Subject: Targets for titanium silicide films, for our 3 inch sputter guns

Hello,

We coat wafers and glass with thin conducting titanium silicide films for contacts and gates. The film should have two silicon atoms to each titanium atom, with less than 1% of anything else. We need a sputtering target for this, a round consumable that our operators can change without opening the water circuit. We use about 300 a year.

It has to fit the magnetron guns we already own. The target lies on a flat, water-cooled copper plate with a thin thermal foil between. A round recess centres it; the bores run from 76.4 to 77.2 mm across our guns. A clamp ring then presses on the front, near the rim. The ring openings run from 70.2 to 74.2 mm, centred on the recess. The clamp is set for 3.18 mm overall, within 0.1 mm, including anything the target carries on its back. The ring must bear on flat material all the way round, wherever the target happens to sit in its recess.

We run up to 120 W from a DC supply, with cooling water at 20 °C. Targets see 20 to 130 °C and must not jam in the recess when hot. The chamber is pumped to 0.00001 mbar before argon is let in, so nothing may give off gas. Arcing at the rim or loose particles would cost us the wafers in the chamber.

This is a mid-priced consumable. Price matters to us, but a cracked target that stops a coating run costs more than a small saving is worth.

Please tell us what you propose, and what you would still want to test.

Regards,
Coating process group

---

## What the gun and the film ask for

The gun fixes the outline: a recess of 76.4 to 77.2 mm, a flat plate behind, and 3.18 mm under the clamp. What remains open is the material, whether the target is one piece or bonded to a carrier, the exact diameter, the edges and the way it is made.

There are three load cases. The clamp squeezes a brittle rim. Heat from the plasma must cross the target into the plate. The hot target grows inside its recess. I design for 137 W and 150 °C, which leaves some margin over the 120 W and 130 °C asked for.

## One compound, so that the film keeps its ratio

The film takes its chemistry from the target. One option is a mosaic of titanium and silicon sectors. The two elements wear at different rates, so the ratio would drift with position and age, and every joint would be an edge in the plasma. A single compound avoids both problems.

I choose titanium disilicide, TiSi2, 99.5% pure. By mass that is 46% titanium and 54% silicon. It conducts, so a DC supply can drive it, and it is non-magnetic, so the gun's field passes through.

The parts list names TiSi2 for every disc, including the first ones, which also prove shape and fit. Ceramic SiC could prove shape and fit only. It is also pressed from powder, fired and diamond-ground, but it would put carbon in the film. Such a disc must never be sold as a silicide target. Weighing tells the two apart: the volume is π/4 × 76.2² × 3.18 = 14.5 cm³, which is 58 g in TiSi2 at 4.0 g/cm³ and about 45 g in SiC at 3.1 g/cm³.

## Solid through, or bonded to copper

A copper backing plate would support a brittle target and hold it together if it cracked. But the clamp leaves only 3.18 mm for everything. With 1.5 mm of copper and a thin solder layer, about 1.6 mm of silicide remains, half of what a solid disc offers for wear. Indium solder melts at 157 °C, only 7 K above my design temperature.

The solid disc wins. It has no holes, steps or joints, and its whole thickness is source material. The price is that no carrier holds the pieces together if it cracks, so flatness and careful heating matter more.

## A diameter between jamming and slipping out

The nominal diameter is 76.2 mm, ground to +0.05/-0.1 mm. The largest disc is therefore 76.25 mm. With an assumed expansion of 11 millionths per kelvin, a rise of 130 K adds 76.25 × 0.000011 × 130 = 0.11 mm. The hot disc measures 76.36 mm and stays free in the tightest recess of 76.4 mm, by 0.04 mm.

A smaller disc would be freer, but the clamp sets the other limit. A 75.7 mm disc in a 77.2 mm recess can shift 0.75 mm sideways. Its rim would then only reach the edge of a 74.2 mm ring opening, and the clamp would have nothing to hold there.

## Edges that neither chip nor lose the clamp

A sharp edge on this material chips, and a chip or sharp point at the rim can start an arc. Both edges are therefore broken by 0.2 mm at 45 degrees.

A larger break would eat into the clamping land. The flat face is 76.2 - 0.4 = 75.8 mm across, so under a 74.2 mm opening the centred land is 0.8 mm wide. In the widest recess the disc can shift 0.5 mm, which leaves 0.3 mm on the short side. The smallest permitted disc, 76.1 mm, keeps 0.2 mm. With 0.5 mm breaks, even the nominal disc would have no flat land left on that side.

## Heat, and why the back must be flat

About three quarters of the power should pass through the disc: 0.75 × 137 = 103 W, or 2.25 W/cm² over the 45.6 cm² face. With an assumed conductivity of 25 W/m K, the drop through the disc is 22,500 × 0.00318 / 25 = 3 K. The clamped joint matters more. At an assumed 500 W/m² K it adds 22,500 / 500 = 45 K. The mean face temperature is then about 68 °C, with the ring under the plasma hotter.

The back is ground flat within 0.02 mm, for contact and for strength. If a domed back with a 0.02 mm bow is pressed flat, the bending stress is roughly 250,000 / 0.8 × (2 × 0.02 / 38.1²) × 1.59 = 14 MPa, taking a stiffness of 250 GPa. A 0.1 mm bow would give five times that, close to half of an assumed strength of 150 MPa before any heat stress is added. A grain of grit under the disc can be worse than either, so the plate must be wiped at each change.

## From powder to a lapped face

Casting loses because the compound cracks as it cools. Turning and milling lose because it is too brittle. Pressing from powder and grinding with diamond suits a plain cylinder, and 300 a year can be made in small batches in graphite dies shared with other compounds.

The TiSi2 powder is hot-pressed in vacuum without a binder, which would leave residue to give off gas. The aim is 4.0 g/cm³, about 99% dense. The starting schedule, still to be tried, is 1,300 °C and 30 MPa for two hours. The blank carries about 0.45 mm of stock on every side, so it is 77.1 mm by 4.08 mm.

Equal stock comes off both faces, which removes the carbon-rich skin left by the die and helps the disc stay flat. The rim is ground round and the edges are broken. The front is then lapped to remove the layer that grinding cracks, since that layer would shed particles. Washing and vacuum drying follow. The disc stays bare, because any coat or ink could end up in the film.

## Bought items and fitting

The powder is bought or reacted from titanium and silicon, with an analysis for each batch. Foil, plate and clamp belong to the gun.

The single piece needs no assembly. At the gun, the operator isolates the power, vents the chamber, removes shield, clamp, old disc and old foil, wipes the plate and lays new foil. The disc goes on with its lapped face outward, then the clamp is tightened lightly and crosswise, and the shield refitted. After pumping down, power rises in steps of 10 to 20 W to limit heat stress.

## Check against the brief

- **Recess, 76.4 to 77.2 mm:** met cold, with at least 0.15 mm of play on the diameter; to be tested hot. At the assumed expansion, the largest disc at 150 °C still has 0.04 mm of play in the tightest one.
- **Thickness, 3.18 mm within 0.1 mm:** met at the nominal 3.18 mm, provided that grinding and lapping hold each disc within the same 0.1 mm.
- **Flat land all round:** met. The worst case is 0.2 mm, with edge breaks held at 0.2 mm. This is narrow, and any larger break reduces it directly.
- **Film ratio and under 1% impurities:** to be tested on the first TiSi2 disc. The parts list names this compound, specified at 99.5%, which leaves at most 0.5% of anything else. A SiC disc would miss both needs.
- **120 W and 20 to 130 °C:** to be tested. The joint and material values are assumptions. Under the narrowest ring the open face is 38.7 cm², so 120 W means 3.1 W/cm² there, slightly above the 3 W/cm² on which the 137 W rests.
- **No gas at 0.00001 mbar:** to be tested. There is no binder, glue or pocket, but about 1% of pores remain.
- **No arcs or particles:** to be tested after lapping and cleaning.
- **300 a year:** to be tested. It means about six blanks a week, and the pressing schedule has not been run.
- **Change without opening the water circuit:** met. The disc is clamped to the gun's plate without a bond and touches no water.
- **No cracks that stop a run:** to be tested, with the power steps above.
- **Mid-range price:** to be tested; no cost has been worked out yet.

The main trade-off is brittleness: a cracked disc is scrap, and no backing plate holds it together.

design.py (build123d, millimetres) builds the pieces and their assembly, and ends with product, the parts list, where each made piece names the folder of its shop programs. Its other words: bodies: what moves as one, the first standing still; order: each copy with the way it comes from, and how far; part_of: the larger machine; yearly: how many are made in a year; spec: the ratings, loads, sizes and flows of such a product.

FILE: design.py
from math import pi

from build123d import *


# Rim and back mate with the gun seat of a 3 inch magnetron: standard target 76.2 x 3.18.
TARGET_D = 76.2  # ground to +0.05/-0.1, so that it stays free in a 76.4 seat when hot
TARGET_T = 3.18
EDGE_BREAK = 0.2  # at 45 degrees on both edges, against chips and arcs

# The film takes the target's chemistry: only a disc of this compound is fit for use.
COMPOUND = "titanium disilicide TiSi2 99.5%"  # 46% Ti and 54% Si by mass
DENSITY = 4.0  # g/cm3 as hot-pressed, 99% of the pore-free compound's
MATERIAL = "ceramic TiSi2"


def compound_grams(diameter, thickness):
    """Mass of a plain disc of the hot-pressed compound."""
    return round(DENSITY * pi * diameter**2 / 4 * thickness / 1000, 1)


def make_target_disc():
    """Solid unbonded target, sputter face up."""
    with BuildPart() as disc:
        with BuildSketch():  # the back, ground flat within 0.02, lies on the gun's cooled plate
            Circle(TARGET_D / 2)
        extrude(amount=TARGET_T)
        chamfer(disc.edges().filter_by(GeomType.CIRCLE), EDGE_BREAK)
    return disc.part


if __name__ == "__main__":
    target_disc = make_target_disc()
    assembly = Compound(children=[
        Location((0, 0, 0)) * target_disc,  # Target disc-1
    ])

product = {
    "name": "Titanium silicide sputtering target, 3 x 1/8 inch",
    "yearly": 300,
    "part_of": "magnetron sputter gun",
    "pieces": {
        "Target disc": {
            "folder": "target_disc",
            "material": MATERIAL,
            "finish": "#4e6164 matt ceramic",
        },
    },
    "bodies": {"target": ["Target disc-1"]},
    "order": [{"put": ["Target disc-1"]}],
    "spec": {
        "size": [TARGET_D, TARGET_D, TARGET_T],
        "composition": COMPOUND,
        "grams": compound_grams(TARGET_D, TARGET_T),
        "mates": [["Target disc-1", f"target {TARGET_D}"]],
        "vacuum": ["Target disc-1"],
        "mbar": 1e-6,
        "wetted": ["Target disc-1"],  # by process gas only: the cooling water stays inside the gun
        "meets": ["Ar plasma"],
        "range_c": [20, 150],  # assumed, clamped over thermal foil on a water-cooled plate
        "watts": 137,  # 3 W/cm2 on the sputter face, assumed as for other ceramic targets
    },
}
